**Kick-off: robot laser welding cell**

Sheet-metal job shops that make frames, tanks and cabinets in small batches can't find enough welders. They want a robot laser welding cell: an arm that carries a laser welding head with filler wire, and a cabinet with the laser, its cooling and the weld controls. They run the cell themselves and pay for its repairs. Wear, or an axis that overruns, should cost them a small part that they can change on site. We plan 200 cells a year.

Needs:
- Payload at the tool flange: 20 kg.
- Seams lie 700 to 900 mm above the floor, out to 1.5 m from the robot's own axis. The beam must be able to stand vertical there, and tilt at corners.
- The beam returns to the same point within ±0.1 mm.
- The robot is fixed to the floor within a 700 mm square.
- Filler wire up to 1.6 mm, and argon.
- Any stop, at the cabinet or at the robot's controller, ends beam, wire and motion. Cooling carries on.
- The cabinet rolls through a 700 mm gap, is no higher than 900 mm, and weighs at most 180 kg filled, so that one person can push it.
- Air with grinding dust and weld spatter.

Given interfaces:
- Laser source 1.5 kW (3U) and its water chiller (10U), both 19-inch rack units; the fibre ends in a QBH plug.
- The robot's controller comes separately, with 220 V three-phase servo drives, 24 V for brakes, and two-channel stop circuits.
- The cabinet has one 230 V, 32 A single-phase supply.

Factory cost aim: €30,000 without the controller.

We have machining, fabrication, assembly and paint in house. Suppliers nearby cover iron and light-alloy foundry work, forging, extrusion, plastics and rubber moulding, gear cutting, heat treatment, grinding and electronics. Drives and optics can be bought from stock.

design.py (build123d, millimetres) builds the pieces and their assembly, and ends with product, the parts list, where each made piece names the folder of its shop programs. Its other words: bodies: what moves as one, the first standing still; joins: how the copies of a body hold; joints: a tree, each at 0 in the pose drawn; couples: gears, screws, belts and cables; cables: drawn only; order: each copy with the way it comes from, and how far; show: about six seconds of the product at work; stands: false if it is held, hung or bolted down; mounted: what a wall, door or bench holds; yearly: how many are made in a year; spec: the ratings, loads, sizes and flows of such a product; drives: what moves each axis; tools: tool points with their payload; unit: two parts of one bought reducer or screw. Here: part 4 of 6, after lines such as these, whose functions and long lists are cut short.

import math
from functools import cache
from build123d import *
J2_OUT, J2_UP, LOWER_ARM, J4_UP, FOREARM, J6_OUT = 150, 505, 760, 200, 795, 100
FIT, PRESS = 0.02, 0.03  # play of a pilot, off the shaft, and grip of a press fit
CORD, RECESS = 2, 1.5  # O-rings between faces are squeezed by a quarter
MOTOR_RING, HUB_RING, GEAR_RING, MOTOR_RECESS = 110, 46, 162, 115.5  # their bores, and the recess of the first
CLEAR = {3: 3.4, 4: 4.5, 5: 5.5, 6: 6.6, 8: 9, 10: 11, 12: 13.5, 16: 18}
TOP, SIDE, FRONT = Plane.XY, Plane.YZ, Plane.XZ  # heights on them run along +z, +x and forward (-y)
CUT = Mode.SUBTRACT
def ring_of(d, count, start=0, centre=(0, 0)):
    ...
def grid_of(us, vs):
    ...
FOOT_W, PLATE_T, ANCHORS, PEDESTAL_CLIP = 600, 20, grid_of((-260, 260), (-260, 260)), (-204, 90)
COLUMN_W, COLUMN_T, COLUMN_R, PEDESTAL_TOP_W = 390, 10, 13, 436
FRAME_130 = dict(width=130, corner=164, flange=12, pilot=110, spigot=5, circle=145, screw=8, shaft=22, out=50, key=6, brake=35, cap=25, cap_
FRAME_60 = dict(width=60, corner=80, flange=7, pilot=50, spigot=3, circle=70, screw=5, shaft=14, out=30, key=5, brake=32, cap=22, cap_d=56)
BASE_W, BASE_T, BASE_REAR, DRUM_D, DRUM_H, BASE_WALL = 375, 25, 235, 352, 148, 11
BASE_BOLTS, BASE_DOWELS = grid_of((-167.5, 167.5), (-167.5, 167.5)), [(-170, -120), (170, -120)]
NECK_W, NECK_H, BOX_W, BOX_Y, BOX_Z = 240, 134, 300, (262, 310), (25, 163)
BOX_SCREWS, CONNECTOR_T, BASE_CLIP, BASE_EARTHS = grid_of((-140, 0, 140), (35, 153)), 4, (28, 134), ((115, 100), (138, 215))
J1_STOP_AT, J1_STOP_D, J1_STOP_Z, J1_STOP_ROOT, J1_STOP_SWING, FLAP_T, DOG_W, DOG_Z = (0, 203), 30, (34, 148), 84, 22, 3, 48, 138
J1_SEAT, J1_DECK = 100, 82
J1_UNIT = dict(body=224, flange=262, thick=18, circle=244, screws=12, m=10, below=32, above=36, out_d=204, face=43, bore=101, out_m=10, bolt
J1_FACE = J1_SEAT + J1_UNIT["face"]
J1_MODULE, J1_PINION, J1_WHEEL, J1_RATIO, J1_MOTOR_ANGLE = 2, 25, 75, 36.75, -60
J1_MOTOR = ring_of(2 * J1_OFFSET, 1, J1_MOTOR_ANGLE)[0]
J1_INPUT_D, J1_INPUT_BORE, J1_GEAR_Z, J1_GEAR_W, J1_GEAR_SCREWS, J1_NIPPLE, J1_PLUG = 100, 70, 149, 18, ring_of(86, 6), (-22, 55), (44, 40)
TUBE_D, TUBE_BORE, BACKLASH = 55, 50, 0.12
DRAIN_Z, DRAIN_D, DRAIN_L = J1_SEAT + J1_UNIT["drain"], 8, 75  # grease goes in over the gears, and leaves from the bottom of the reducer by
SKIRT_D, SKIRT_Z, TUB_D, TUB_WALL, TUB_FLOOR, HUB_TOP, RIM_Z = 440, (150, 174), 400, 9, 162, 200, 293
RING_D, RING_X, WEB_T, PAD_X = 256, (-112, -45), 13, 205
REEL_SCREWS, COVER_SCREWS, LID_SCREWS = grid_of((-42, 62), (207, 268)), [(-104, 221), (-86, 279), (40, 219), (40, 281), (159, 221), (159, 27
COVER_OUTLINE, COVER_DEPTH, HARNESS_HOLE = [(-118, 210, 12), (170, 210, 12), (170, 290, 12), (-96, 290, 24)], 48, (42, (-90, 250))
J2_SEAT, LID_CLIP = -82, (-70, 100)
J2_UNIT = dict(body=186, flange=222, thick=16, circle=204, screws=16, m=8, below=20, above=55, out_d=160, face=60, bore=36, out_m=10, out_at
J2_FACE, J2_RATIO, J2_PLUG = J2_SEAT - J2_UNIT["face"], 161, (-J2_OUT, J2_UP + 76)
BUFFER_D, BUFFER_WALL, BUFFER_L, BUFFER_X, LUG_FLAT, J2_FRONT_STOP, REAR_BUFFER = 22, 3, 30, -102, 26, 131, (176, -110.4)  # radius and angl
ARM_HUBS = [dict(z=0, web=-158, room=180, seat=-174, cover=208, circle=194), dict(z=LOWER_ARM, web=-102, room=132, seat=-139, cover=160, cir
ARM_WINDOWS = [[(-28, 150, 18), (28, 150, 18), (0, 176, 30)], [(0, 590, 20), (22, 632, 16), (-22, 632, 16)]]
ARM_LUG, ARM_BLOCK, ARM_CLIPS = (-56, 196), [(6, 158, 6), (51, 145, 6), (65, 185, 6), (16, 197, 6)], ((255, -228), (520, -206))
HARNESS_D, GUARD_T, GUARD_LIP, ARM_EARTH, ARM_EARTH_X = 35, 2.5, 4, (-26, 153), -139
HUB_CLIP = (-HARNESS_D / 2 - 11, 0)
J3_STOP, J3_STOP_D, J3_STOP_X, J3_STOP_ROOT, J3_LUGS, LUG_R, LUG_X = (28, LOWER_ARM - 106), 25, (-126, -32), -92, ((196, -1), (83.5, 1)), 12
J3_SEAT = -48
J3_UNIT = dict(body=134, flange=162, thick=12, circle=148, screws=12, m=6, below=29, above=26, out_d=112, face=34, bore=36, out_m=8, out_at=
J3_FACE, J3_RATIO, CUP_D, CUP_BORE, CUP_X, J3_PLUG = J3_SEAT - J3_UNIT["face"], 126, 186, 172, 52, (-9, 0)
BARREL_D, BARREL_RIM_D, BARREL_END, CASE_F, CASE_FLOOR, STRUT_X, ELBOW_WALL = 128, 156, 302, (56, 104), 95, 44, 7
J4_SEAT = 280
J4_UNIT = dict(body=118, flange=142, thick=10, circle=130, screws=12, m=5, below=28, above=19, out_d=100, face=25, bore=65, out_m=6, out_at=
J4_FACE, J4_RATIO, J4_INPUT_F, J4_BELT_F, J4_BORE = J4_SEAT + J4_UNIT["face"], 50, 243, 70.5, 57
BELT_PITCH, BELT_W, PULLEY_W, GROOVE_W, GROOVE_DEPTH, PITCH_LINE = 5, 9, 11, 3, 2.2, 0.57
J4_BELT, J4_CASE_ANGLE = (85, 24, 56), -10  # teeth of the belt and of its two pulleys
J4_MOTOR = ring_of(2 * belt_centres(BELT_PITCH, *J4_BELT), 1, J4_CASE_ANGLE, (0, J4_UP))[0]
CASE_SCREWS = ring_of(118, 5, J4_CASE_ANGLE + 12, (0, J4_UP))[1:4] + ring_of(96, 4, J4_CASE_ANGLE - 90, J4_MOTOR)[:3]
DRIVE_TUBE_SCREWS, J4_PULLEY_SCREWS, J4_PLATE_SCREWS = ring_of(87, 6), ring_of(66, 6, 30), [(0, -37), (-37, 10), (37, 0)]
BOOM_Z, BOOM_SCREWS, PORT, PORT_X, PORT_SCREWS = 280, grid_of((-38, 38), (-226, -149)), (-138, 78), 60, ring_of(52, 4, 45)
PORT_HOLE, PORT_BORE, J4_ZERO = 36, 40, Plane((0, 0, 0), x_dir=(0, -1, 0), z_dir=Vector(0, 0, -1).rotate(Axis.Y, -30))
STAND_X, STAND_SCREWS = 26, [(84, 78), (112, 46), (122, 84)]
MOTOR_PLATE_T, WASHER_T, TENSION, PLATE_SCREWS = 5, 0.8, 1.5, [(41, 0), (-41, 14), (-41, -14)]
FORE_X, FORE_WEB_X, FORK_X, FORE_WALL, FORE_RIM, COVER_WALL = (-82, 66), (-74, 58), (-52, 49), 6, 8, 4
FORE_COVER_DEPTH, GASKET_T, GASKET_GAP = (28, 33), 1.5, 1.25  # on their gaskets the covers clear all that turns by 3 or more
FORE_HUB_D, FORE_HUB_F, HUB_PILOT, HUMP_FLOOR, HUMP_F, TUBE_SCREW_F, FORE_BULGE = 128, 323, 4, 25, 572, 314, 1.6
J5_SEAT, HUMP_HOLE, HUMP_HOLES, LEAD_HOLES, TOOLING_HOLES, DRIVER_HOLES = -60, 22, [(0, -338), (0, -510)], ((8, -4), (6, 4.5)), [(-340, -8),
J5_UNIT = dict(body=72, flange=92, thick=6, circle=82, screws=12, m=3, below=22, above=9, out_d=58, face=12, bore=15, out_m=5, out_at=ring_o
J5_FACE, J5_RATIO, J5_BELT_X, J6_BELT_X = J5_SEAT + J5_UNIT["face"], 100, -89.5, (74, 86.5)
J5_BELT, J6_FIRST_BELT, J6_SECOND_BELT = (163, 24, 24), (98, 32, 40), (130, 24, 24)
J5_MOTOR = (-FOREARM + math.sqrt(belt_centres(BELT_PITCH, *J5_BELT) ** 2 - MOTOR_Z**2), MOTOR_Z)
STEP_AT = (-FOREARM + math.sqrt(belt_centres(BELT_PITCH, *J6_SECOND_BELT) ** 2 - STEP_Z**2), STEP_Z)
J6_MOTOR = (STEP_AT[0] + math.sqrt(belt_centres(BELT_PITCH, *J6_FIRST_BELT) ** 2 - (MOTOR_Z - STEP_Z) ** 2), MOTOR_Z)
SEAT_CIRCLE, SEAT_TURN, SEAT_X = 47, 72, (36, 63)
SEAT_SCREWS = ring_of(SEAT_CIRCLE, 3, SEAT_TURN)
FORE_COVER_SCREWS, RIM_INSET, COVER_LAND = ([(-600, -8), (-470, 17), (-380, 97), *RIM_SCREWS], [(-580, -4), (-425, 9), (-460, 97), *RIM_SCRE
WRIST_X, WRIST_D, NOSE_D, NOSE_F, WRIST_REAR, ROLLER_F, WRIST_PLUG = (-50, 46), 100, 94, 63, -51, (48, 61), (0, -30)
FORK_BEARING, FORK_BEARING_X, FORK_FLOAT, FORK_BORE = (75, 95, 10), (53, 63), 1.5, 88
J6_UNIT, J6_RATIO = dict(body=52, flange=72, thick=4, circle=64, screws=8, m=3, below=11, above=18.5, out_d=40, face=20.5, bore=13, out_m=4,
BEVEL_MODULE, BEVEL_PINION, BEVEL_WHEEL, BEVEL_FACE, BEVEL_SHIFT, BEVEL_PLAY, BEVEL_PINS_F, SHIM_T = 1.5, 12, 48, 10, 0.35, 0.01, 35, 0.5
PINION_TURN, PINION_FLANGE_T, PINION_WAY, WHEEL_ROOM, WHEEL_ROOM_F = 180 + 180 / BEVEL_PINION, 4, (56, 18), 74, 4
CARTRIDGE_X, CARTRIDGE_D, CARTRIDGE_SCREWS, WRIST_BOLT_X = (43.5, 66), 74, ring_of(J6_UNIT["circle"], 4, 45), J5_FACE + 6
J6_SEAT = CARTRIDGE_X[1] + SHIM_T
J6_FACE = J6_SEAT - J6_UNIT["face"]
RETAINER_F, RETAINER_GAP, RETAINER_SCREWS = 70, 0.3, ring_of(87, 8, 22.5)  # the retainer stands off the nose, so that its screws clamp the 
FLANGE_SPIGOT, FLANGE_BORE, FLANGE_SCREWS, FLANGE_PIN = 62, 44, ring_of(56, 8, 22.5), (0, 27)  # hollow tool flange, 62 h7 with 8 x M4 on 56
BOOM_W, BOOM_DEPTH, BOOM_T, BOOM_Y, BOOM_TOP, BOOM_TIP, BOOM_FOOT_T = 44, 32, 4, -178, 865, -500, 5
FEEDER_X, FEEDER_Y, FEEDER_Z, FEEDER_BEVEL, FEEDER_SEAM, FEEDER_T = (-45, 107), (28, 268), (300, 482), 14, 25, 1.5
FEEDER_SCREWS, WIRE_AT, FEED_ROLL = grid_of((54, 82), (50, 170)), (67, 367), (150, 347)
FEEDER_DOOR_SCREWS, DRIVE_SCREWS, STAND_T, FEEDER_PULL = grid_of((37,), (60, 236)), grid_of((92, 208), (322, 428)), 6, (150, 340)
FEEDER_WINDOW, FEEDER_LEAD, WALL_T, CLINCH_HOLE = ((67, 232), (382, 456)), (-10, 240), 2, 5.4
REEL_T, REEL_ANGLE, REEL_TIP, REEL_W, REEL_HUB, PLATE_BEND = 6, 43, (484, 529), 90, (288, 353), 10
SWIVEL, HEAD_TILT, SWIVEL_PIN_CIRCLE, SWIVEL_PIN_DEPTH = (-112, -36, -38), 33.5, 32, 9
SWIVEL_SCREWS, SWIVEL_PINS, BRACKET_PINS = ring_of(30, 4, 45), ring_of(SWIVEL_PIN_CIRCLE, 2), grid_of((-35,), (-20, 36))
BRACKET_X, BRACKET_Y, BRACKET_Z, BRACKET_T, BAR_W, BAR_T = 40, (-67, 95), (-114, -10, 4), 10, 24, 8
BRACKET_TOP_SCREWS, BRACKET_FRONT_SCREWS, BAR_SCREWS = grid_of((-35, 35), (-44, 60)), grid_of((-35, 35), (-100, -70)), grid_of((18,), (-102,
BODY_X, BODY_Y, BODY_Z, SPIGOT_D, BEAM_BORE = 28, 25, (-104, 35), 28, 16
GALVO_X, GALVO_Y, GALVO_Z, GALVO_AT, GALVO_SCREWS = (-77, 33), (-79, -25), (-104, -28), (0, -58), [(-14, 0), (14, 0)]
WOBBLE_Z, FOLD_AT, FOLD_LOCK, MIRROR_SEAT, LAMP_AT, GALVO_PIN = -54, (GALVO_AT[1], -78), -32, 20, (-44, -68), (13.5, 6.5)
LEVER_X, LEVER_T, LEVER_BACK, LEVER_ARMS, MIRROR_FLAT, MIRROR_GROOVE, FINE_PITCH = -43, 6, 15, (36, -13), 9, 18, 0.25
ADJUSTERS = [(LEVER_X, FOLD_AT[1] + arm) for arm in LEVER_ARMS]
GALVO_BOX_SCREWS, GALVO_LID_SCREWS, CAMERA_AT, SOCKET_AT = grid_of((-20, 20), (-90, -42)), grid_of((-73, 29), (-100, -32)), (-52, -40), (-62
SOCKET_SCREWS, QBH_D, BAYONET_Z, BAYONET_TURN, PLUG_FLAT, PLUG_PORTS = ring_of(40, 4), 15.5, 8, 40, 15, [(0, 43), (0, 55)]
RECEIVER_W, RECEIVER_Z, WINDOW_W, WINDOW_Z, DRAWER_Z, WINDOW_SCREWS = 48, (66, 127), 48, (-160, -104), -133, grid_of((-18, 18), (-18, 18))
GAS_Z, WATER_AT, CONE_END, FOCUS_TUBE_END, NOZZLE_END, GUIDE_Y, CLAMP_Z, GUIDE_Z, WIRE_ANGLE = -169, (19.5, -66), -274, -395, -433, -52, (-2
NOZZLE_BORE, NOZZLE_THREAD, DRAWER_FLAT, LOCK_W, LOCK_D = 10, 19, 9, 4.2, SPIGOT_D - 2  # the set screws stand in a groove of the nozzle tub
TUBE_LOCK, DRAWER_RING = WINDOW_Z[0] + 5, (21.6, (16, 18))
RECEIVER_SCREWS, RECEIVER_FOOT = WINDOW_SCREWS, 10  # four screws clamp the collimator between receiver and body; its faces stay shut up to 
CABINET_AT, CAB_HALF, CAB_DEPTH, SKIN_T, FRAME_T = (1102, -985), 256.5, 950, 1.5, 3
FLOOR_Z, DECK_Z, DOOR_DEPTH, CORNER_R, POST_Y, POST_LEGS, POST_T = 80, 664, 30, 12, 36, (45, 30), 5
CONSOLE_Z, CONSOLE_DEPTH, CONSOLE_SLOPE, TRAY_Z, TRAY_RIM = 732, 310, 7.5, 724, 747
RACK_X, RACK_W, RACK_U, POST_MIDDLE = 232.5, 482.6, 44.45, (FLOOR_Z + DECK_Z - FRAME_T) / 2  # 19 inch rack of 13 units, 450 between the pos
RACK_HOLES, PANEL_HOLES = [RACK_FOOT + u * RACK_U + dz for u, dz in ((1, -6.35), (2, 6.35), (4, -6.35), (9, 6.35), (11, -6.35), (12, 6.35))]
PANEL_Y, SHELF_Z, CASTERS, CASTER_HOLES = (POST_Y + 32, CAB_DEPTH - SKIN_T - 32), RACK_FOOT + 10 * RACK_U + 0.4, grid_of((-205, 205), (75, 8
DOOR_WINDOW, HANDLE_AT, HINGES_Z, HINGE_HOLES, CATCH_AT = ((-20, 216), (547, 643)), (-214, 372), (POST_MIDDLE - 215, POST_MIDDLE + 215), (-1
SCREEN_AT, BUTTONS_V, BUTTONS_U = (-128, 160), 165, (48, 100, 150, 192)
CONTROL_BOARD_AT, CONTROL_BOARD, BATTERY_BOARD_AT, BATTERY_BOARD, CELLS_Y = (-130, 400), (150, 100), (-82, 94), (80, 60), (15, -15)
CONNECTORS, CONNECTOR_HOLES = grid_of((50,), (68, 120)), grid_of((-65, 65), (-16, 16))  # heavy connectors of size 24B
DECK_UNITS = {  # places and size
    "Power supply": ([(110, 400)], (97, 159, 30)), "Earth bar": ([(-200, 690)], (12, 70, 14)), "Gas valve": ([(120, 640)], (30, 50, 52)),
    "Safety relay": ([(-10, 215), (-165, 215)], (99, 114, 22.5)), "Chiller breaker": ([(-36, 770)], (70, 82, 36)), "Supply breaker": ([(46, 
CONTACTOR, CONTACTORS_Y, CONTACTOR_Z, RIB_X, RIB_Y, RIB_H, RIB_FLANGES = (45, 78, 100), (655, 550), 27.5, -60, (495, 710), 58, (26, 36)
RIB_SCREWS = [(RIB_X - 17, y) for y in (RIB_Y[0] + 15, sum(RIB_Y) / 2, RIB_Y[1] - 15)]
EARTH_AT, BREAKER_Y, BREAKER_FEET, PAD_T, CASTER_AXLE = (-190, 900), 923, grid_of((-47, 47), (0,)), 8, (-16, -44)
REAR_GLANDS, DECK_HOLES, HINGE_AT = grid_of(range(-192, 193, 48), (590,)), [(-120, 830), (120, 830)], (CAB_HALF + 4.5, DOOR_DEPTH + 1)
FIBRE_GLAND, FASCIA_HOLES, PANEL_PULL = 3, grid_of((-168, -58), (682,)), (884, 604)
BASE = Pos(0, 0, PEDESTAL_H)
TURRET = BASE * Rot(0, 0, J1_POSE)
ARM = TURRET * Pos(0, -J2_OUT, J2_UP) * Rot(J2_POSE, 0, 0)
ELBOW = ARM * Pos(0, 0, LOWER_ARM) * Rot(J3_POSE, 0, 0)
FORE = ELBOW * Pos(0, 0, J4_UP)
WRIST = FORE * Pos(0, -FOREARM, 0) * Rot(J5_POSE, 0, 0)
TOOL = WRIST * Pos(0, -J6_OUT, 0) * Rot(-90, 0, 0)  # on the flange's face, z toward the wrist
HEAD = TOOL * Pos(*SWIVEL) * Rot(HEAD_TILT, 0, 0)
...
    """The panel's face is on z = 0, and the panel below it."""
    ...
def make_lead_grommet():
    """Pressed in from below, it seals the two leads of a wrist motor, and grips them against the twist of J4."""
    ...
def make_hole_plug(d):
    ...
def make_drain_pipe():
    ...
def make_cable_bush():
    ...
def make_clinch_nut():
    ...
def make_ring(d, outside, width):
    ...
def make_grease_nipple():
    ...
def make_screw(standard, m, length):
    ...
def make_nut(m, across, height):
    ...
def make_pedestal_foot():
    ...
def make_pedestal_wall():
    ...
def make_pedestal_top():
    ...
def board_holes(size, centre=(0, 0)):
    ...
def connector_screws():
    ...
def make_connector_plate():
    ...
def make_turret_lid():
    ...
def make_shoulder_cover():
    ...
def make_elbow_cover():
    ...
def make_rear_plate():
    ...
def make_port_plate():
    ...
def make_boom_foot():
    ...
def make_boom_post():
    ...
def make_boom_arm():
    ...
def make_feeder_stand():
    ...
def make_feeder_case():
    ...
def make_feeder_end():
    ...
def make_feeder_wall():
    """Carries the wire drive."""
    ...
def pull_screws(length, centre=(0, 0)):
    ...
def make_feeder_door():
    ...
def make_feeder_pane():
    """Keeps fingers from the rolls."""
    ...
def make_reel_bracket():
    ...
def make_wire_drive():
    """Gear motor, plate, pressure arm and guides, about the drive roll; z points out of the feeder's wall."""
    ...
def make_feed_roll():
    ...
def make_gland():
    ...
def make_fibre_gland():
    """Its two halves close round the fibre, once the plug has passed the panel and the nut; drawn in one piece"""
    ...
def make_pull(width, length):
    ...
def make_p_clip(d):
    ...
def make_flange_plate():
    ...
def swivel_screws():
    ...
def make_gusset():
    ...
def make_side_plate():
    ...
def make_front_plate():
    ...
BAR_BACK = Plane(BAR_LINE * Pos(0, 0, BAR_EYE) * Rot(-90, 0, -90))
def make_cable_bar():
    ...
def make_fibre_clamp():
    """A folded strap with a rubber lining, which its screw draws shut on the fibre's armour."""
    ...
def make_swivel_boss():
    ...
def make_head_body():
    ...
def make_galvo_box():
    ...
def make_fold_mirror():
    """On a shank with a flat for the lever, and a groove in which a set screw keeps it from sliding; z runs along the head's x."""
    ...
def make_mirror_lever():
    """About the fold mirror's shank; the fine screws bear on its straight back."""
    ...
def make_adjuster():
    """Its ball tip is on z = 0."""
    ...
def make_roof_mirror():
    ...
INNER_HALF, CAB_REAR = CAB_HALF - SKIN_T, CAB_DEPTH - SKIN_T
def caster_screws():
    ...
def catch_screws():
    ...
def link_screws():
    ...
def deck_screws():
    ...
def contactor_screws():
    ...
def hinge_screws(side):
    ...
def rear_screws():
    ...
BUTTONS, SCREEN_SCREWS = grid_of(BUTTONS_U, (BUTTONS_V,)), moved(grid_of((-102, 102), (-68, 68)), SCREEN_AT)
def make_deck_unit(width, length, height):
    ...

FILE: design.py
def make_breaker():
    """Two modules of 18 to DIN 43880, on their side and with their toggle to the rear."""
    with BuildPart() as breaker:
        block((-41, 41), (-25, 25), (0, 36), 2)
        block((-22.5, 22.5), (20, 33), (0, 36), 1)
        block((0, 9), (30, 40), (3, 33), 2)
        block((-53, 53), (-8, 8), (0, 3), 2)
        bore(TOP, CLEAR[3], 0, 3, BREAKER_FEET)
    return breaker.part


def make_screen_case():
    with BuildPart() as case:
        block((-111, 111), (-76, 76), (0, 6), 5)
        block((-95, 95), (-62, 62), (-30, 0), 3)
        block((-80, 80), (-44, 44), (4.5, 6), mode=CUT)
        bore(TOP, 4, 0, 5, moved(SCREEN_SCREWS, (-SCREEN_AT[0], -SCREEN_AT[1])))
    return case.part


def make_screen_glass():
    with BuildPart() as glass:
        block((-80, 80), (-44, 44), (4.5, 6))
    return glass.part


def make_button(kind):
    """For a panel hole of 22, IEC 60947-5-1."""
    head = {"stop": [(29, 7), (20, 7), (20, 14), (38, 14, 2), (38, 30, 7), (0, 31)], "key": [(29, 6, 1), (20, 8), (20, 16), (0, 16)], "push": [(29, 7, 1), (22, 7), (22, 6), (0, 6)]}[kind]
    with BuildPart() as button:
        turned([(0, -40), (20, -40), (20, -14), (22, -14), (22, 0), (29, 0), *head])
        if kind == "key":
            block((-1, 1), (-9, 9), (16, 30))
    return button.part


def make_connector():
    with BuildPart() as connector:
        block((-70, 70), (-21.5, 21.5), (0, 4), 4)
        block((-58, 58), (-18, 18), (4, 27), 4)
        block((-52, 52), (-15, 15), (-14, 0), 2)
        block((-53, 53), (-14, 14), (12, 27), 2, CUT)
        bore(TOP, CLEAR[4], 0, 4, CONNECTOR_HOLES)
    return connector.part


def make_ring_terminal():
    with BuildPart() as terminal:
        slab(TOP, wrap([(0, 0, 5), (0, 16, 3)]), 0, 1)
        rod(FRONT, 6, -10, -22, [(0, 3)])
        bore(TOP, 5.3, 0, 1)
    return terminal.part


def make_standoff():
    with BuildPart() as standoff:
        slab(TOP, outline(ring_of(6.35, 6)), 0, 8)
        rod(TOP, 3, -3, 0)
        bore(TOP, 3, 8, 2)
    return standoff.part


def bare_board(size):
    with BuildPart() as board:
        block((-size[0] / 2, size[0] / 2), (-size[1] / 2, size[1] / 2), (0, 1.6))
        bore(TOP, 3.2, 0, 1.6, board_holes(size))
    return board.part


def make_control_board():
    return bare_board(CONTROL_BOARD)


def make_battery_board():
    with BuildPart() as board:
        add(bare_board(BATTERY_BOARD))
        bore(TOP, 2.6, 0, 1.6, [at for y in CELLS_Y for at in ((-23.2, y + 6), (23.2, y - 6))])  # rivets of the holders for AA cells
    return board.part


# ---------------------------------------------------------------- where things go
def on(frame, plane, height, at=(0, 0), way=1, turn=0):
    """A place at a height on one of a link's planes; way -1 turns the piece over."""
    return frame * plane.location * Pos(*at, height) * Rot(0, 0, turn) * Rot(90 - 90 * way, 0, 0)


def row(frame, plane, height, points, way=1):
    return [on(frame, plane, height, at, way) for at in points]


def both_sides(x, points):
    return row(CABINET, SIDE, x, points) + row(CABINET, SIDE, -x, points, -1)


def over_key(pulley, shaft, hub=True):
    """The set screw of a stock pulley, its tip on the key."""
    return on(pulley, SIDE, {12: 7.5, 14: 9}[shaft] + 5, (0, set_screw_z(hub)))


J1_STATOR, J1_ROTOR = (on(TURRET, TOP, HUB_TOP, J1_MOTOR, -1, J1_MOTOR_ANGLE + turn) for turn in (90, 0))
J1_GEAR, J1_PINION_AT = (on(TURRET, TOP, J1_GEAR_Z, at, 1, J1_MOTOR_ANGLE) for at in ((0, 0), J1_MOTOR))
J2_SERVO, J3_SERVO = on(TURRET, SIDE, RING_X[1], J2_AT, -1), on(ELBOW, SIDE, 0, way=-1, turn=180)
J1_CASE, J2_CASE, J3_CASE = on(BASE, TOP, J1_SEAT), on(TURRET, SIDE, J2_SEAT, J2_AT, -1), on(ELBOW, SIDE, J3_SEAT, way=-1)
J4_CASE, J5_CASE = on(ELBOW, FRONT, J4_SEAT, J4_AT), on(FORE, SIDE, J5_SEAT, J5_AT)
J4_STATOR, J4_ROTOR = (on(ELBOW, FRONT, CASE_FLOOR, J4_MOTOR, -1, turn) for turn in (0, J4_PHASE[0]))
J5_STATOR, J5_ROTOR = (on(FORE, SIDE, FORE_WEB_X[0], J5_MOTOR, -1, turn) for turn in (0, J5_PHASE[0]))
J6_STATOR, J6_ROTOR = (on(FORE, SIDE, FORE_WEB_X[1], J6_MOTOR, 1, turn) for turn in (180, J6_FIRST_PHASE[0]))
J4_SHAFT = on(FORE, FRONT, 0, turn=J4_PHASE[1])
J4_MOTOR_PULLEY, J5_MOTOR_PULLEY = on(ELBOW, FRONT, J4_BELT_F, J4_MOTOR, 1, J4_PHASE[0]), on(FORE, SIDE, J5_BELT_X, J5_MOTOR, -1, J5_PHASE[0])
J5_PULLEY, J6_PULLEY = on(FORE, SIDE, J5_BELT_X, J5_AT, -1, J5_PHASE[1]), on(FORE, SIDE, J6_BELT_X[1], J5_AT, -1, J6_SECOND_PHASE[1])
J6_MOTOR_PULLEY, STEP = on(FORE, SIDE, J6_BELT_X[0], J6_MOTOR, 1, J6_FIRST_PHASE[0]), on(FORE, SIDE, 0, STEP_AT, 1, J6_FIRST_PHASE[1])
FLANGE, GALVO, FEED = on(WRIST, FRONT, 0), on(HEAD, TOP, WOBBLE_Z, GALVO_AT), on(ELBOW, SIDE, FEEDER_SEAM, FEED_ROLL)
SMALL_BEARINGS = [on(FORE, SIDE, x, STEP_AT) for x in (SEAT_X[0], SEAT_X[1] - 6)]
J6_CASE, BEVEL = on(WRIST, SIDE, J6_SEAT, way=-1), on(WRIST, SIDE, 0, turn=PINION_TURN)
DRAIN, BUFFERS, FIBRE_CLAMP = on(BASE, SIDE, (FIT - J1_UNIT["body"]) / 2, (0, DRAIN_Z), -1), (on(ARM, LUG_SEAT, 0), on(TURRET, REAR_SEAT, 0)), on(TOOL, BAR_BACK, -BAR_T, way=-1)
HUB_CLIPS = [on(ARM, SIDE, hub["seat"] - 3, (HUB_CLIP[0], hub["z"]), -1) for hub in ARM_HUBS]
LEAD_GROMMETS = [on(FORE, TOP, HUMP_FLOOR + FORE_WALL, at, 1, turn) for at, turn in zip(HUMP_HOLES, (180, 0))]
COVERS_X = (FORE_X[0] - GASKET_GAP, FORE_X[1] + GASKET_GAP)
J4_LEADS, WRIST_LEADS, FIBRE_END = J4_STATOR * Rot(0, 0, 90), [at * Rot(0, 0, 180) for at in (J5_STATOR, J6_STATOR)], on(HEAD, TOP, RECEIVER_Z[1])
HOSE_CLIPS = [on(ARM, SIDE, x, (0, z), -1) for z, x in ARM_CLIPS] + [on(BASE, TOP, 0, PEDESTAL_CLIP, 1, 180), on(TURRET, TOP, RIM_Z + 3, LID_CLIP, 1, 90)]
FITTINGS = [*row(FIBRE_END, FRONT, -PLUG_FLAT, PLUG_PORTS, -1), *(on(HEAD, SIDE, way * BODY_X, WATER_AT, way) for way in (-1, 1)), on(HEAD, SIDE, -20, (0, GAS_Z), -1)]
GLANDS = [on(ELBOW, FRONT, -y, WIRE_AT, way) for y, way in zip(FEEDER_Y, (1, -1))] + row(CABINET, FRONT, -CAB_DEPTH, REAR_GLANDS, -1)
FIBRE_ENTRY = GLANDS.pop(2 + FIBRE_GLAND)
STANDOFFS = row(BASE, FRONT, -BOX_Y[1], board_holes(BATTERY_BOARD, BATTERY_BOARD_AT)) + row(CABINET, TOP, DECK_Z, board_holes(CONTROL_BOARD, CONTROL_BOARD_AT))
CASTER_TOPS, HINGES = row(CABINET, TOP, FLOOR_Z - FRAME_T - PAD_T, CASTERS), [CABINET * Pos(*HINGE_AT, z) for z in HINGES_Z]
PLATE_WASHERS = [row(at, TOP, MOTOR_PLATE_T, points) for at, points in ((J4_STATOR, J4_PLATE_SCREWS), (J5_STATOR, PLATE_SCREWS), (J6_STATOR, PLATE_SCREWS))]
CLINCH_NUTS = (row(ELBOW, SIDE, FEEDER_SEAM - WALL_T, DRIVE_SCREWS, -1) + row(ELBOW, TOP, FEEDER_Z[1] - FEEDER_T - WALL_T, FEEDER_DOOR_SCREWS, -1)
               + row(CABINET, SIDE, INNER_HALF - FRAME_T, link_screws(), -1) + row(CABINET, SIDE, FRAME_T - INNER_HALF, link_screws()))
EARTHED = {  # what is bonded, and its stud
    "Deck": on(CABINET, TOP, DECK_Z, EARTH_AT, 1, -90), "Side panel-1": on(CABINET, SIDE, INNER_HALF, (842, 606), -1, 180), "Side panel-2": on(CABINET, SIDE, -INNER_HALF, (842, 606)),
    "Rear panel": on(CABINET, FRONT, -CAB_REAR, (-190, 700), 1, 90), "Hood": on(CABINET, TOP, TRAY_Z - SKIN_T, (-200, 800), -1), "Door": on(CABINET, FRONT, -SKIN_T, (238, 618), -1, 180),
    "Connector plate": on(BASE, FRONT, -BOX_Y[1], (118, 94), 1, 180), "Pedestal wall-2": on(BASE, FRONT, -COLUMN_W / 2, (BASE_EARTHS[1][0], -110), -1, 180)}
BONDED = {  # the castings that carry no motor have screws, on bare metal under a toothed washer
    "Base": on(BASE, FRONT, -BOX_Y[0] - BASE_WALL, BASE_EARTHS[0], -1), "Base foot": on(BASE, TOP, BASE_T, BASE_EARTHS[1], 1, -45), "Lower arm": on(ARM, SIDE, ARM_EARTH_X, ARM_EARTH, -1, 90)}
EARTHS = EARTHED | BONDED
CAP, DOME, GRUB = "ISO4762", "ISO7380", "ISO4026"

# The screws of arm, boom, feeder and head are of class 12.9 and set in threadlocker; the grease plugs in thread sealant.
SCREWS = {  # standard, thread, length and places
    "Base bolt": (CAP, 16, 40, row(BASE, TOP, BASE_T - 1, BASE_BOLTS)),
    "Harness clip screw": (CAP, 6, 12, [on(BASE, TOP, J1_DECK - 3, BASE_CLIP, -1)]),
    "Connector plate screw": (CAP, 5, 12, row(BASE, FRONT, -BOX_Y[1] - CONNECTOR_T, BOX_SCREWS, -1)),
    "Connector screw": (CAP, 4, 8, row(BASE, FRONT, -BOX_Y[1] - CONNECTOR_T - 4, connector_screws(), -1)),
    "Battery board screw": (CAP, 3, 6, [at * Pos(0, 0, 9.6) for at in STANDOFFS[:4]]),
    "J1 case screw": (CAP, 10, 35, row(J1_CASE, TOP, J1_UNIT["thick"], unit_screws(J1_UNIT))),
    "Centre gear screw": (CAP, 5, 20, row(J1_GEAR, TOP, J1_GEAR_W - 6, J1_GEAR_SCREWS)),
    "Pinion set screw": (GRUB, 6, 6, [on(J1_PINION_AT, SIDE, 19.4, (0, 27))]),
    "Turret bolt": (CAP, 10, 80, row(TURRET, TOP, J1_SEAT + J1_UNIT["bolt_seat"], J1_UNIT["out_at"], -1)),
    "J1 motor screw": (CAP, 8, 25, row(J1_STATOR, TOP, -FRAME_130["flange"], motor_screws(FRAME_130), -1)),
    "Grease plug": (GRUB, 6, 6, [on(TURRET, TOP, HUB_TOP, J1_PLUG), on(TURRET, SIDE, RING_X[1], J2_PLUG), on(ELBOW, TOP, 0.5 - CUP_D / 2, J3_PLUG, -1),
                                   on(DRAIN, TOP, DRAIN_L), on(WRIST, TOP, NOSE_D / 2 - 2, WRIST_PLUG)]),
    "Earth screw": (CAP, 5, 12, [on(at, TOP, 3.2) for at in BONDED.values()]),
    "Buffer screw": (CAP, 5, 12, [on(at, TOP, BUFFER_WALL) for at in BUFFERS]),
    "Hub clip screw": (CAP, 6, 8, [on(at, TOP, 3) for at in HUB_CLIPS]),
    "Lid screw": (CAP, 5, 12, row(TURRET, TOP, RIM_Z + 3, LID_SCREWS)),
    "Turret cover screw": (CAP, 5, 20, row(TURRET, SIDE, -PAD_X - COVER_LAND, COVER_SCREWS, -1)),
    "Reel bracket screw": (CAP, 8, 16, row(TURRET, SIDE, PAD_X + REEL_T, REEL_SCREWS)),
    "J2 case screw": (CAP, 8, 30, row(J2_CASE, TOP, J2_UNIT["thick"], unit_screws(J2_UNIT))),
    "J2 motor screw": (CAP, 8, 20, row(J2_SERVO, TOP, -FRAME_130["flange"], motor_screws(FRAME_130), -1)),
    "J2 draw bolt": (CAP, 6, 20, [on(J2_SERVO, TOP, FRAME_130["out"] + 10)]),
    "Shoulder bolt": (CAP, 10, 35, row(ARM, SIDE, ARM_HUBS[0]["web"], J2_UNIT["out_at"], -1)),
    "Hub cover screw": (DOME, 5, 12, [at for hub in ARM_HUBS for at in row(ARM, SIDE, hub["seat"] - 3, hub_screws(hub), -1)]),
    "Clip screw": (CAP, 6, 12, [at * Pos(0, 0, 3) for at in HOSE_CLIPS]),
    "Elbow bolt": (CAP, 8, 35, row(ARM, SIDE, ARM_HUBS[1]["web"], moved(J3_UNIT["out_at"], (0, LOWER_ARM)), -1)),
    "J3 case screw": (CAP, 6, 25, row(J3_CASE, TOP, J3_UNIT["thick"], unit_screws(J3_UNIT))),
    "J3 motor screw": (CAP, 8, 25, row(J3_SERVO, TOP, -FRAME_130["flange"], motor_screws(FRAME_130), -1)),
    "J3 draw bolt": (CAP, 6, 20, [on(J3_SERVO, TOP, FRAME_130["out"] + 10)]),
    "J4 case screw": (CAP, 5, 20, row(J4_CASE, TOP, J4_UNIT["thick"], unit_screws(J4_UNIT))),
    "Drive tube screw": (CAP, 4, 12, row(J4_SHAFT, TOP, J4_INPUT_F - 6, DRIVE_TUBE_SCREWS, -1)),
    "J4 pulley screw": (CAP, 4, 20, row(J4_SHAFT, TOP, J4_BELT_F - PULLEY_W / 2, J4_PULLEY_SCREWS, -1)),
    "J4 motor screw": (CAP, 5, 12, row(J4_STATOR, TOP, -FRAME_60["flange"], motor_screws(FRAME_60), -1)),
    "J4 plate screw": (CAP, 4, 12, [at * Pos(0, 0, WASHER_T) for at in PLATE_WASHERS[0]]),
    "Rear plate screw": (CAP, 4, 10, row(ELBOW, FRONT, CASE_F[0] - 3, CASE_SCREWS, -1)),
    "Port plate screw": (CAP, 4, 10, row(ELBOW, SIDE, PORT_X + 3, moved(PORT_SCREWS, PORT))),
    "Forearm bolt": (CAP, 6, 30, row(FORE, FRONT, FORE_HUB_F, J4_UNIT["out_at"])),
    "Tube set screw": (GRUB, 5, 16, [on(FORE, TOP, -TUBE_D / 2 - 16, (0, -TUBE_SCREW_F), -1)]),
    "J5 case screw": (CAP, 3, 12, row(J5_CASE, TOP, -J5_UNIT["thick"], unit_screws(J5_UNIT), -1)),
    "Wrist bolt": (CAP, 5, 16, row(WRIST, SIDE, WRIST_BOLT_X, J5_UNIT["out_at"])),
    "J5 motor screw": (CAP, 5, 12, row(J5_STATOR, TOP, -FRAME_60["flange"], motor_screws(FRAME_60), -1)),
    "J5 plate screw": (CAP, 4, 12, [at * Pos(0, 0, WASHER_T) for at in PLATE_WASHERS[1]]),
    "J6 motor screw": (CAP, 5, 12, row(J6_STATOR, TOP, -FRAME_60["flange"], motor_screws(FRAME_60), -1)),
    "J6 plate screw": (CAP, 4, 12, [at * Pos(0, 0, WASHER_T) for at in PLATE_WASHERS[2]]),
    "Bearing seat screw": (CAP, 4, 12, row(FORE, SIDE, SEAT_X[1], moved(SEAT_SCREWS, STEP_AT))),
    "Step shaft screw": (CAP, 5, 10, [on(STEP, TOP, SEAT_X[0] - 1.2, way=-1)]),
    "Pulley set screw": (GRUB, 4, 5, [*(over_key(at, 14) for at in (J4_MOTOR_PULLEY, J5_MOTOR_PULLEY, J5_PULLEY, J6_MOTOR_PULLEY)), over_key(J6_PULLEY, 12, False)]),
    "Bevel pinion screw": (CAP, 4, 12, row(BEVEL, TOP, J6_FACE - PINION_FLANGE_T, J6_UNIT["out_at"], -1)),
    "J6 case screw": (CAP, 3, 10, row(J6_CASE, TOP, -J6_UNIT["thick"], unit_screws(J6_UNIT), -1)),
    "Cartridge screw": (CAP, 4, 25, row(WRIST, SIDE, CARTRIDGE_X[1] - 6, CARTRIDGE_SCREWS)),
    "Retainer screw": (CAP, 3, 12, row(FLANGE, TOP, RETAINER_F, RETAINER_SCREWS)),
    "Left cover screw": (CAP, 4, 20, row(FORE, SIDE, COVERS_X[0] - COVER_LAND, rim_screws(0), -1)),
    "Right cover screw": (CAP, 4, 20, row(FORE, SIDE, COVERS_X[1] + COVER_LAND, rim_screws(1))),
    "Boom screw": (CAP, 8, 16, row(ELBOW, TOP, BOOM_Z + BOOM_FOOT_T, BOOM_SCREWS)),
    "Stand screw": (CAP, 8, 20, row(ELBOW, SIDE, STAND_X + STAND_T, STAND_SCREWS)),
    "Feeder screw": (DOME, 6, 8, row(ELBOW, TOP, FEEDER_Z[0] + FEEDER_T, FEEDER_SCREWS)),
    "Wire drive screw": (CAP, 4, 10, row(ELBOW, SIDE, FEEDER_SEAM + 6, DRIVE_SCREWS)),
    "Feeder door screw": (DOME, 4, 6, row(ELBOW, TOP, FEEDER_Z[1], FEEDER_DOOR_SCREWS)),
    "Feeder pull screw": (DOME, 4, 6, row(ELBOW, SIDE, FEEDER_X[1] - FEEDER_T, pull_screws(38, FEEDER_PULL), -1)),
    "Flange screw": (CAP, 4, 16, row(TOOL, TOP, BRACKET_Z[1], FLANGE_SCREWS, -1)),
    "Side plate screw": (CAP, 5, 25, row(TOOL, TOP, BRACKET_Z[2], BRACKET_TOP_SCREWS[:2])),
    "Gusset screw": (CAP, 5, 25, row(TOOL, TOP, BRACKET_Z[2], BRACKET_TOP_SCREWS[2:])),
    "Front plate screw": (CAP, 5, 20, row(TOOL, FRONT, -BRACKET_Y[0], BRACKET_FRONT_SCREWS)),
    "Cable bar screw": (CAP, 5, 16, row(TOOL, FRONT, BAR_T - BRACKET_Y[0], BAR_SCREWS)),
    "Fibre clamp screw": (CAP, 8, 12, [on(FIBRE_CLAMP, TOP, 3)]),
    "Receiver screw": (CAP, 4, 50, row(HEAD, TOP, RECEIVER_Z[0] + RECEIVER_FOOT, RECEIVER_SCREWS)),
    "Swivel screw": (CAP, 6, 65, row(TOOL, SIDE, BRACKET_T - BRACKET_X, swivel_screws())),
    "Galvo box screw": (CAP, 4, 12, row(HEAD, FRONT, 6 - GALVO_Y[1], GALVO_BOX_SCREWS)),
    "Galvo lid screw": (CAP, 3, 10, row(HEAD, FRONT, 3 + GASKET_GAP - GALVO_Y[0], GALVO_LID_SCREWS)),
    "Galvo screw": (CAP, 3, 8, row(HEAD, TOP, GALVO_Z[1] + 3, moved(GALVO_SCREWS, GALVO_AT))),
    "Fibre socket screw": (CAP, 3, 10, row(FIBRE_END, TOP, 4, SOCKET_SCREWS)),
    "Window block screw": (CAP, 4, 30, row(HEAD, TOP, WINDOW_Z[1] - 24, WINDOW_SCREWS, -1)),
    "Galvo set screw": (GRUB, 4, 6, [on(HEAD, TOP, FOLD_AT[1] - MIRROR_GROOVE / 2 - 6, (FOLD_LOCK, FOLD_AT[0]), -1)]),
    "Lever set screw": (GRUB, 3, 6, [on(HEAD, FRONT, MIRROR_FLAT + 6 - FOLD_AT[0], (LEVER_X, FOLD_AT[1]))]),
    "Head set screw": (GRUB, 4, 6, [on(HEAD, FRONT, -d / 2 - 6, (x, z), -1) for d, x, z in (
        (LOCK_D, 0, TUBE_LOCK), (22, DRAWER_FLAT, DRAWER_Z), (20, 0, CONE_END + 7), (20, 0, sum(CLAMP_Z) / 2))]),
    "Guide set screw": (GRUB, 4, 6, [on(HEAD, FRONT, 10 - GUIDE_Y, (0, sum(CLAMP_Z) / 2)), on(HEAD, SIDE, 10, (GUIDE_Y, GUIDE_Z[1] - 5)), on(HEAD, SIDE, 9, (GUIDE_Y, GUIDE_Z[0] + 9))]),
    "Caster screw": (DOME, 6, 10, row(CABINET, TOP, FLOOR_Z - FRAME_T - PAD_T - 3, caster_screws(), -1)),
    "Chiller screw": (DOME, 5, 8, row(CABINET, FRONT, 3 - POST_Y, grid_of((-RACK_X, RACK_X), RACK_HOLES[0:4:3]))),
    "Source screw": (DOME, 5, 8, row(CABINET, FRONT, 3 - POST_Y, grid_of((-RACK_X, RACK_X), RACK_HOLES[4:]))),
    "Deck screw": (CAP, 3, 6, row(CABINET, TOP, DECK_Z + 3, deck_screws())),
    "Rib screw": (CAP, 4, 8, row(CABINET, TOP, DECK_Z + FRAME_T, RIB_SCREWS)),
    "Contactor screw": (CAP, 3, 8, row(CABINET, SIDE, RIB_X + 3, contactor_screws())),
    "Control board screw": (CAP, 3, 6, [at * Pos(0, 0, 9.6) for at in STANDOFFS[4:]]),
    "Catch screw": (DOME, 3, 6, row(CABINET, TOP, FLOOR_Z + 3, catch_screws())),
    "Panel screw": (DOME, 5, 8, both_sides(CAB_HALF, grid_of(PANEL_Y, PANEL_HOLES))),
    "Panel pull screw": (DOME, 4, 6, [at for way in (1, -1) for at in row(CABINET, SIDE, way * INNER_HALF, pull_screws(38, PANEL_PULL), -way)]),
    "Rear panel screw": (DOME, 5, 8, row(CABINET, FRONT, -CAB_DEPTH, rear_screws(), -1)),
    "Hood screw": (DOME, 4, 10, both_sides(CAB_HALF + 3, link_screws())),
    "Screen screw": (DOME, 4, 6, row(CONSOLE, TOP, -SKIN_T, SCREEN_SCREWS, -1)),
    "Hinge screw": (DOME, 4, 8, row(CABINET, SIDE, HINGE_AT[0] - 2.5, hinge_screws(1))),
    "Door hinge screw": (DOME, 4, 6, row(CABINET, SIDE, INNER_HALF, hinge_screws(-1), -1)),
    "Handle screw": (DOME, 4, 6, row(CABINET, FRONT, -SKIN_T, pull_screws(105, HANDLE_AT), -1)),
}


def screws(name):
    standard, m, length, places = SCREWS[name]
    return [place * make_screw(standard, m, length) for place in places]


def deck_units(name):
    return [place * make_deck_unit(*DECK_UNITS[name][1]) for place in row(CABINET, TOP, DECK_Z, DECK_UNITS[name][0])]


if __name__ == "__main__":
    assembly = Compound(children=[
        Pos() * make_pedestal_foot(),  # Pedestal foot-1
        *[Rot(0, 0, turn) * make_pedestal_wall() for turn in (0, 180)],  # Pedestal wall
        BASE * make_pedestal_top(),  # Pedestal top-1
        BASE * make_base(),  # Base-1
        *[at * make_ring(0, 12, 40) for at in row(BASE, TOP, -15, BASE_DOWELS)],  # Base dowel
        on(BASE, TOP, 0, J1_STOP_AT) * make_j1_stop(),  # J1 stop-1
        on(BASE, TOP, NECK_H, J1_STOP_AT) * make_stop_flap(),  # Stop flap-1
        on(BASE, TOP, J1_DECK, BASE_CLIP, -1) * make_p_clip(45),  # Harness clip-1
        on(BASE, FRONT, -BOX_Y[1]) * make_connector_plate(),  # Connector plate-1
        *[at * make_connector() for at in row(BASE, FRONT, -BOX_Y[1] - CONNECTOR_T, CONNECTORS, -1)],  # Connector
        *[at * make_standoff() for at in STANDOFFS],  # Standoff
        on(BASE, FRONT, 8 - BOX_Y[1], BATTERY_BOARD_AT) * make_battery_board(),  # Battery board-1
        J1_CASE * make_reducer_case(J1_UNIT),  # J1 reducer case-1
        on(TURRET, TOP, J1_SEAT) * make_reducer_output(J1_UNIT),  # J1 reducer output-1
        on(TURRET, TOP, J1_SEAT) * make_j1_input(),  # J1 reducer input-1
        on(J1_CASE, TOP, -8) * make_o_ring(J1_UNIT),  # J1 O-ring-1
        DRAIN * make_drain_pipe(),  # Drain pipe-1
        J1_GEAR * make_centre_gear(),  # Centre gear-1
        on(J1_GEAR, TOP, J1_GEAR_W, way=-1) * make_shaft_seal(TUBE_D, 70, 8),  # J1 seal-1
        TURRET * make_turret(),  # Turret-1
        on(TURRET, TOP, HUB_TOP) * make_j1_tube(),  # J1 tube-1
        on(TURRET, TOP, HUB_TOP + 3) * make_cable_bush(),  # Cable bush-1

        on(TURRET, TOP, J1_FACE + RECESS / 2) * make_face_ring(GEAR_RING),  # Gear O-ring-1
        *[on(at, TOP, RECESS / 2) * make_face_ring(MOTOR_RING) for at in (J1_STATOR, J2_SERVO, J3_SERVO)],  # Motor O-ring
        *[on(ARM, SIDE, face - RECESS / 2, (0, hub["z"])) * make_face_ring(HUB_RING) for hub, face in zip(ARM_HUBS, (J2_FACE, J3_FACE))],  # Hub O-ring
        *[at * make_servo_stator("Large") for at in (J1_STATOR, J2_SERVO)],  # Main servo stator
        *[at * make_servo_rotor("Large") for at in (J1_ROTOR, J2_SERVO)],  # Main servo rotor
        *[at * make_servo_brake("Large") for at in (J1_STATOR, J2_SERVO)],  # Main servo brake
        *[at * make_servo_encoder("Large") for at in (J1_STATOR, J2_SERVO)],  # Main servo encoder
        J1_PINION_AT * make_pinion(),  # Pinion-1
        *[at * make_grease_nipple() for at in (on(TURRET, TOP, HUB_TOP, J1_NIPPLE), *(on(ARM, SIDE, hub["web"], (0, hub["z"]), -1) for hub in ARM_HUBS), on(WRIST, TOP, -WRIST_D / 2, way=-1))],  # Grease nipple
        on(TURRET, TOP, RIM_Z) * make_turret_lid(),  # Turret lid-1
        on(TURRET, SIDE, -PAD_X, way=-1, turn=180) * make_turret_cover(),  # Turret cover-1
        on(TURRET, SIDE, -PAD_X, way=-1, turn=180) * Pos(*HARNESS_HOLE[1], COVER_DEPTH) * make_grommet(HARNESS_HOLE[0], COVER_WALL, HARNESS_HOLE[0] - 6),  # Harness grommet-1
        TURRET * make_reel_bracket(),  # Reel bracket-1
        J2_CASE * make_reducer_case(J2_UNIT),  # J2 reducer case-1
        on(ARM, SIDE, J2_SEAT, way=-1) * make_reducer_output(J2_UNIT),  # J2 reducer output-1
        J2_SERVO * make_input_gear(),  # J2 input gear-1
        on(J2_CASE, TOP, -8) * make_o_ring(J2_UNIT),  # J2 O-ring-1
        *[at * make_j2_buffer() for at in BUFFERS],  # J2 buffer
        ARM * make_lower_arm(),  # Lower arm-1
        ARM * make_edge_guard(ARM_WINDOWS[0]),  # Shoulder edge guard-1
        ARM * make_edge_guard(ARM_WINDOWS[1]),  # Elbow edge guard-1
        *[at * make_p_clip(HARNESS_D) for at in HUB_CLIPS],  # Hub clip
        on(ARM, SIDE, ARM_HUBS[0]["seat"], way=-1) * make_shoulder_cover(),  # Shoulder cover-1
        on(ARM, SIDE, ARM_HUBS[1]["seat"], (0, LOWER_ARM), -1) * make_elbow_cover(),  # Elbow cover-1
        *[at * make_p_clip(22) for at in HOSE_CLIPS],  # P-clip
        on(ARM, SIDE, 0, J3_STOP) * make_j3_stop(),  # J3 stop-1
        ELBOW * make_elbow(),  # Elbow-1
        J3_CASE * make_reducer_case(J3_UNIT),  # J3 reducer case-1
        on(ARM, SIDE, J3_SEAT, (0, LOWER_ARM), -1) * make_reducer_output(J3_UNIT),  # J3 reducer output-1
        J3_SERVO * make_input_gear(),  # J3 input gear-1
        on(J3_CASE, TOP, -8) * make_o_ring(J3_UNIT),  # J3 O-ring-1
        J3_SERVO * make_servo_stator("Elbow"),  # J3 servo stator-1
        J3_SERVO * make_servo_rotor("Elbow"),  # J3 servo rotor-1
        J3_SERVO * make_servo_brake("Elbow"),  # J3 servo brake-1
        J3_SERVO * make_servo_encoder("Elbow"),  # J3 servo encoder-1
        J4_CASE * make_reducer_case(J4_UNIT),  # J4 reducer case-1
        J4_CASE * make_reducer_output(J4_UNIT),  # J4 reducer output-1
        on(J4_SHAFT, TOP, J4_SEAT) * make_j4_input(),  # J4 wave generator-1
        J4_SHAFT * make_drive_tube(),  # Drive tube-1
        on(FORE, FRONT, CASE_FLOOR) * make_inner_ring(75, 95, 10),  # Tube bearing inner ring-1
        on(FORE, FRONT, CASE_FLOOR) * make_outer_ring(75, 95, 10),  # Tube bearing outer ring-1
        on(J4_SHAFT, TOP, J4_BELT_F) * make_j4_pulley(),  # J4 pulley-1
        J4_STATOR * make_servo_stator("J4"),  # J4 servo stator-1
        J4_ROTOR * make_servo_rotor("J4"),  # J4 servo rotor-1
        J4_LEADS * make_servo_brake("J4"),  # J4 servo brake-1
        J4_LEADS * make_servo_encoder("J4"),  # J4 servo encoder-1
        J4_STATOR * make_j4_motor_plate(),  # J4 motor plate-1
        *[at * make_stock_pulley(24, 14) for at in (J4_MOTOR_PULLEY, J5_MOTOR_PULLEY)],  # Pulley 24
        J5_PULLEY * make_stock_pulley(24, 14, 1),  # J5 pulley-1
        on(ELBOW, FRONT, J4_BELT_F, J4_MOTOR, 1, J4_PHASE[2]) * make_belt(J4_BELT),  # J4 belt-1
        on(ELBOW, FRONT, CASE_F[0]) * make_rear_plate(),  # Rear plate-1
        on(ELBOW, SIDE, PORT_X, PORT) * make_port_plate(),  # Port plate-1
        on(ELBOW, SIDE, PORT_X + 3, PORT) * make_grommet(PORT_HOLE, 3, PORT_HOLE - 6),  # Port grommet-1
        on(ELBOW, SIDE, -STRUT_X, PORT, -1) * make_grommet(PORT_BORE, ELBOW_WALL, PORT_BORE - 6),  # Strut grommet-1
        FORE * make_forearm(),  # Forearm-1
        *[at * make_lead_grommet() for at in LEAD_GROMMETS],  # Lead grommet
        *[at * make_hole_plug(8) for x, way in zip(FORE_WEB_X, (-1, 1)) for at in row(FORE, SIDE, x + 2 * way, TOOLING_HOLES, way)],  # Tooling plug
        *[at * make_hole_plug(11) for at in row(FORE, FRONT, HUMP_F + 4, DRIVER_HOLES)],  # Hump plug
        on(FORE, FRONT, 0) * make_j4_tube(),  # J4 tube-1
        J5_CASE * make_reducer_case(J5_UNIT, True),  # J5 reducer case-1
        on(WRIST, SIDE, J5_SEAT) * make_reducer_output(J5_UNIT),  # J5 reducer output-1
        on(J5_CASE, TOP, 0, turn=J5_PHASE[1]) * make_j5_input(),  # J5 wave generator-1
        *[at * make_servo_stator("Wrist") for at in (J5_STATOR, J6_STATOR)],  # Wrist servo stator
        *[at * make_servo_rotor("Wrist") for at in (J5_ROTOR, J6_ROTOR)],  # Wrist servo rotor
        *[at * make_servo_brake("Wrist") for at in WRIST_LEADS],  # Wrist servo brake
        *[at * make_servo_encoder("Wrist") for at in WRIST_LEADS],  # Wrist servo encoder
        *[at * make_motor_plate() for at in (J5_STATOR, J6_STATOR)],  # Motor plate
        *[at * make_ring(4.3, 9, WASHER_T) for places in PLATE_WASHERS for at in places],  # Plate washer
        on(FORE, SIDE, J5_BELT_X, J5_MOTOR, 1, J5_PHASE[2]) * make_belt(J5_BELT),  # J5 belt-1
        J6_MOTOR_PULLEY * make_stock_pulley(J6_FIRST_BELT[1], 14),  # Pulley 32-1
        on(FORE, SIDE, J6_BELT_X[0], J6_MOTOR, 1, J6_FIRST_PHASE[2]) * make_belt(J6_FIRST_BELT, "5GT"),  # J6 first belt-1
        on(FORE, SIDE, 0, STEP_AT) * make_bearing_seat(),  # Bearing seat-1
        *[at * make_inner_ring(12, 24, 6) for at in SMALL_BEARINGS],  # Small bearing inner ring
        *[at * make_outer_ring(12, 24, 6) for at in SMALL_BEARINGS],  # Small bearing outer ring
        STEP * make_step_pulley(),  # Step pulley-1
        on(STEP, TOP, SEAT_X[0] - 1.2) * make_ring(5.3, 15, 1.2),  # Step shaft washer-1
        on(FORE, SIDE, J6_BELT_X[1], STEP_AT, 1, J6_SECOND_PHASE[2]) * make_belt(J6_SECOND_BELT, "5GT"),  # J6 second belt-1
        J6_PULLEY * make_stock_pulley(J6_SECOND_BELT[2], 12, hub=False),  # J6 pulley-1
        WRIST * make_wrist_housing(),  # Wrist housing-1
        on(WRIST, SIDE, 0) * make_cartridge(),  # Cartridge-1
        on(WRIST, SIDE, FORK_BEARING_X[0]) * make_inner_ring(*FORK_BEARING),  # Fork bearing inner ring-1
        on(WRIST, SIDE, FORK_BEARING_X[0]) * make_outer_ring(*FORK_BEARING),  # Fork bearing outer ring-1
        J6_CASE * make_reducer_case(J6_UNIT, True),  # J6 reducer case-1
        on(BEVEL, TOP, J6_SEAT, way=-1) * make_reducer_output(J6_UNIT),  # J6 reducer output-1
        on(FORE, SIDE, J6_SEAT, J5_AT, -1, J6_SECOND_PHASE[1]) * make_j6_input(),  # J6 reducer input-1
        BEVEL * make_bevel_pinion(),  # Bevel pinion-1
        J6_CASE * make_pinion_shim(),  # Pinion shim-1
        on(FLANGE, TOP, ROLLER_F[0] - SHIM_T) * make_ring(WHEEL_ROOM, 79.8, SHIM_T),  # Wheel shim-1
        FLANGE * make_tool_flange(),  # Tool flange-1
        FLANGE * make_bevel_wheel(),  # Bevel wheel-1
        *[on(FLANGE, FRONT, 22.5 * way, (0, BEVEL_PINS_F), way) * make_ring(0, 4, 6) for way in (1, -1)],  # Wheel pin
        on(FLANGE, TOP, ROLLER_F[0]) * make_inner_ring(50, 80, 13),  # Flange bearing inner ring-1
        on(FLANGE, TOP, ROLLER_F[0]) * make_outer_ring(50, 80, 13),  # Flange bearing outer ring-1
        FLANGE * make_retainer(),  # Retainer-1
        on(FLANGE, TOP, RETAINER_F - 8) * make_shaft_seal(58, 72, 8),  # Front seal-1
        on(FLANGE, TOP, WRIST_REAR + 8, way=-1) * make_shaft_seal(50, 62, 7),  # Rear seal-1
        on(FORE, SIDE, (FORE_X[0] + COVERS_X[0] - GASKET_T) / 2) * make_left_gasket(),  # Left gasket-1
        on(FORE, SIDE, (FORE_X[1] + COVERS_X[1] - GASKET_T) / 2) * make_right_gasket(),  # Right gasket-1
        on(FORE, SIDE, COVERS_X[0], way=-1, turn=180) * make_left_cover(),  # Left cover-1
        on(FORE, SIDE, COVERS_X[1]) * make_right_cover(),  # Right cover-1
        ELBOW * make_boom_foot(),  # Boom foot-1
        ELBOW * make_boom_post(),  # Boom post-1
        ELBOW * make_boom_arm(),  # Boom arm-1
        ELBOW * make_feeder_stand(),  # Feeder stand-1
        ELBOW * make_feeder_case(),  # Feeder case-1
        *[on(ELBOW, FRONT, -y) * make_feeder_end() for y in (FEEDER_Y[0] + FEEDER_T, FEEDER_Y[1])],  # Feeder end
        ELBOW * make_feeder_wall(),  # Feeder wall-1
        ELBOW * make_feeder_door(),  # Feeder door-1
        on(ELBOW, SIDE, FEEDER_X[1] - FEEDER_T - 3) * make_feeder_pane(),  # Feeder pane-1
        on(ELBOW, TOP, FEEDER_Z[0] + FEEDER_T, FEEDER_LEAD) * make_grommet(10, FEEDER_T, 7.2),  # Feeder grommet-1
        *[at * make_clinch_nut() for at in CLINCH_NUTS],  # Clinch nut
        on(ELBOW, SIDE, FEEDER_X[1], FEEDER_PULL) * make_pull(26, 38),  # Feeder pull-1
        FEED * make_wire_drive(),  # Wire drive-1
        FEED * make_feed_roll(),  # Feed roll-1
        *[at * make_gland() for at in GLANDS],  # Gland
        *[on(at, TOP, -SKIN_T, way=-1) * make_nut(20, 24, 5) for at in GLANDS],  # Gland nut
        FIBRE_ENTRY * make_fibre_gland(),  # Fibre gland-1
        on(FIBRE_ENTRY, TOP, -SKIN_T, way=-1) * make_nut(40, 46, 7),  # Fibre gland nut-1
        on(FLANGE, TOP, J6_OUT - 6, FLANGE_PIN) * make_ring(0, 4, 12),  # Flange pin-1
        TOOL * make_flange_plate(),  # Flange plate-1
        TOOL * Pos(BRACKET_T / 2 - BRACKET_X, 0, 0) * make_side_plate(),  # Side plate-1
        TOOL * Pos(BRACKET_X - BRACKET_T / 2, 0, 0) * make_gusset(),  # Gusset-1
        on(TOOL, FRONT, -BRACKET_Y[0] - BRACKET_T) * make_front_plate(),  # Front plate-1
        TOOL * make_cable_bar(),  # Cable bar-1
        FIBRE_CLAMP * make_fibre_clamp(),  # Fibre clamp-1
        on(HEAD, SIDE, BODY_X) * make_swivel_boss(),  # Swivel boss-1
        *[at * make_ring(0, 5, 16) for x in (BODY_X, -BRACKET_X - SWIVEL[0]) for at in row(HEAD, SIDE, x - 8, SWIVEL_PINS)],  # Swivel pin
        *[at * make_ring(0, 4, 16) for at in row(TOOL, TOP, BRACKET_Z[1] - 8, BRACKET_PINS)],  # Bracket pin
        HEAD * make_head_body(),  # Head body-1
        HEAD * make_roof_mirror(),  # Roof mirror-1
        HEAD * make_galvo_box(),  # Galvo box-1
        on(HEAD, SIDE, 0, FOLD_AT) * make_fold_mirror(),  # Fold mirror-1
        on(HEAD, SIDE, LEVER_X, FOLD_AT) * make_mirror_lever(),  # Mirror lever-1
        *[at * make_adjuster() for at in row(HEAD, FRONT, -FOLD_AT[0] - LEVER_BACK, ADJUSTERS, -1)],  # Adjuster
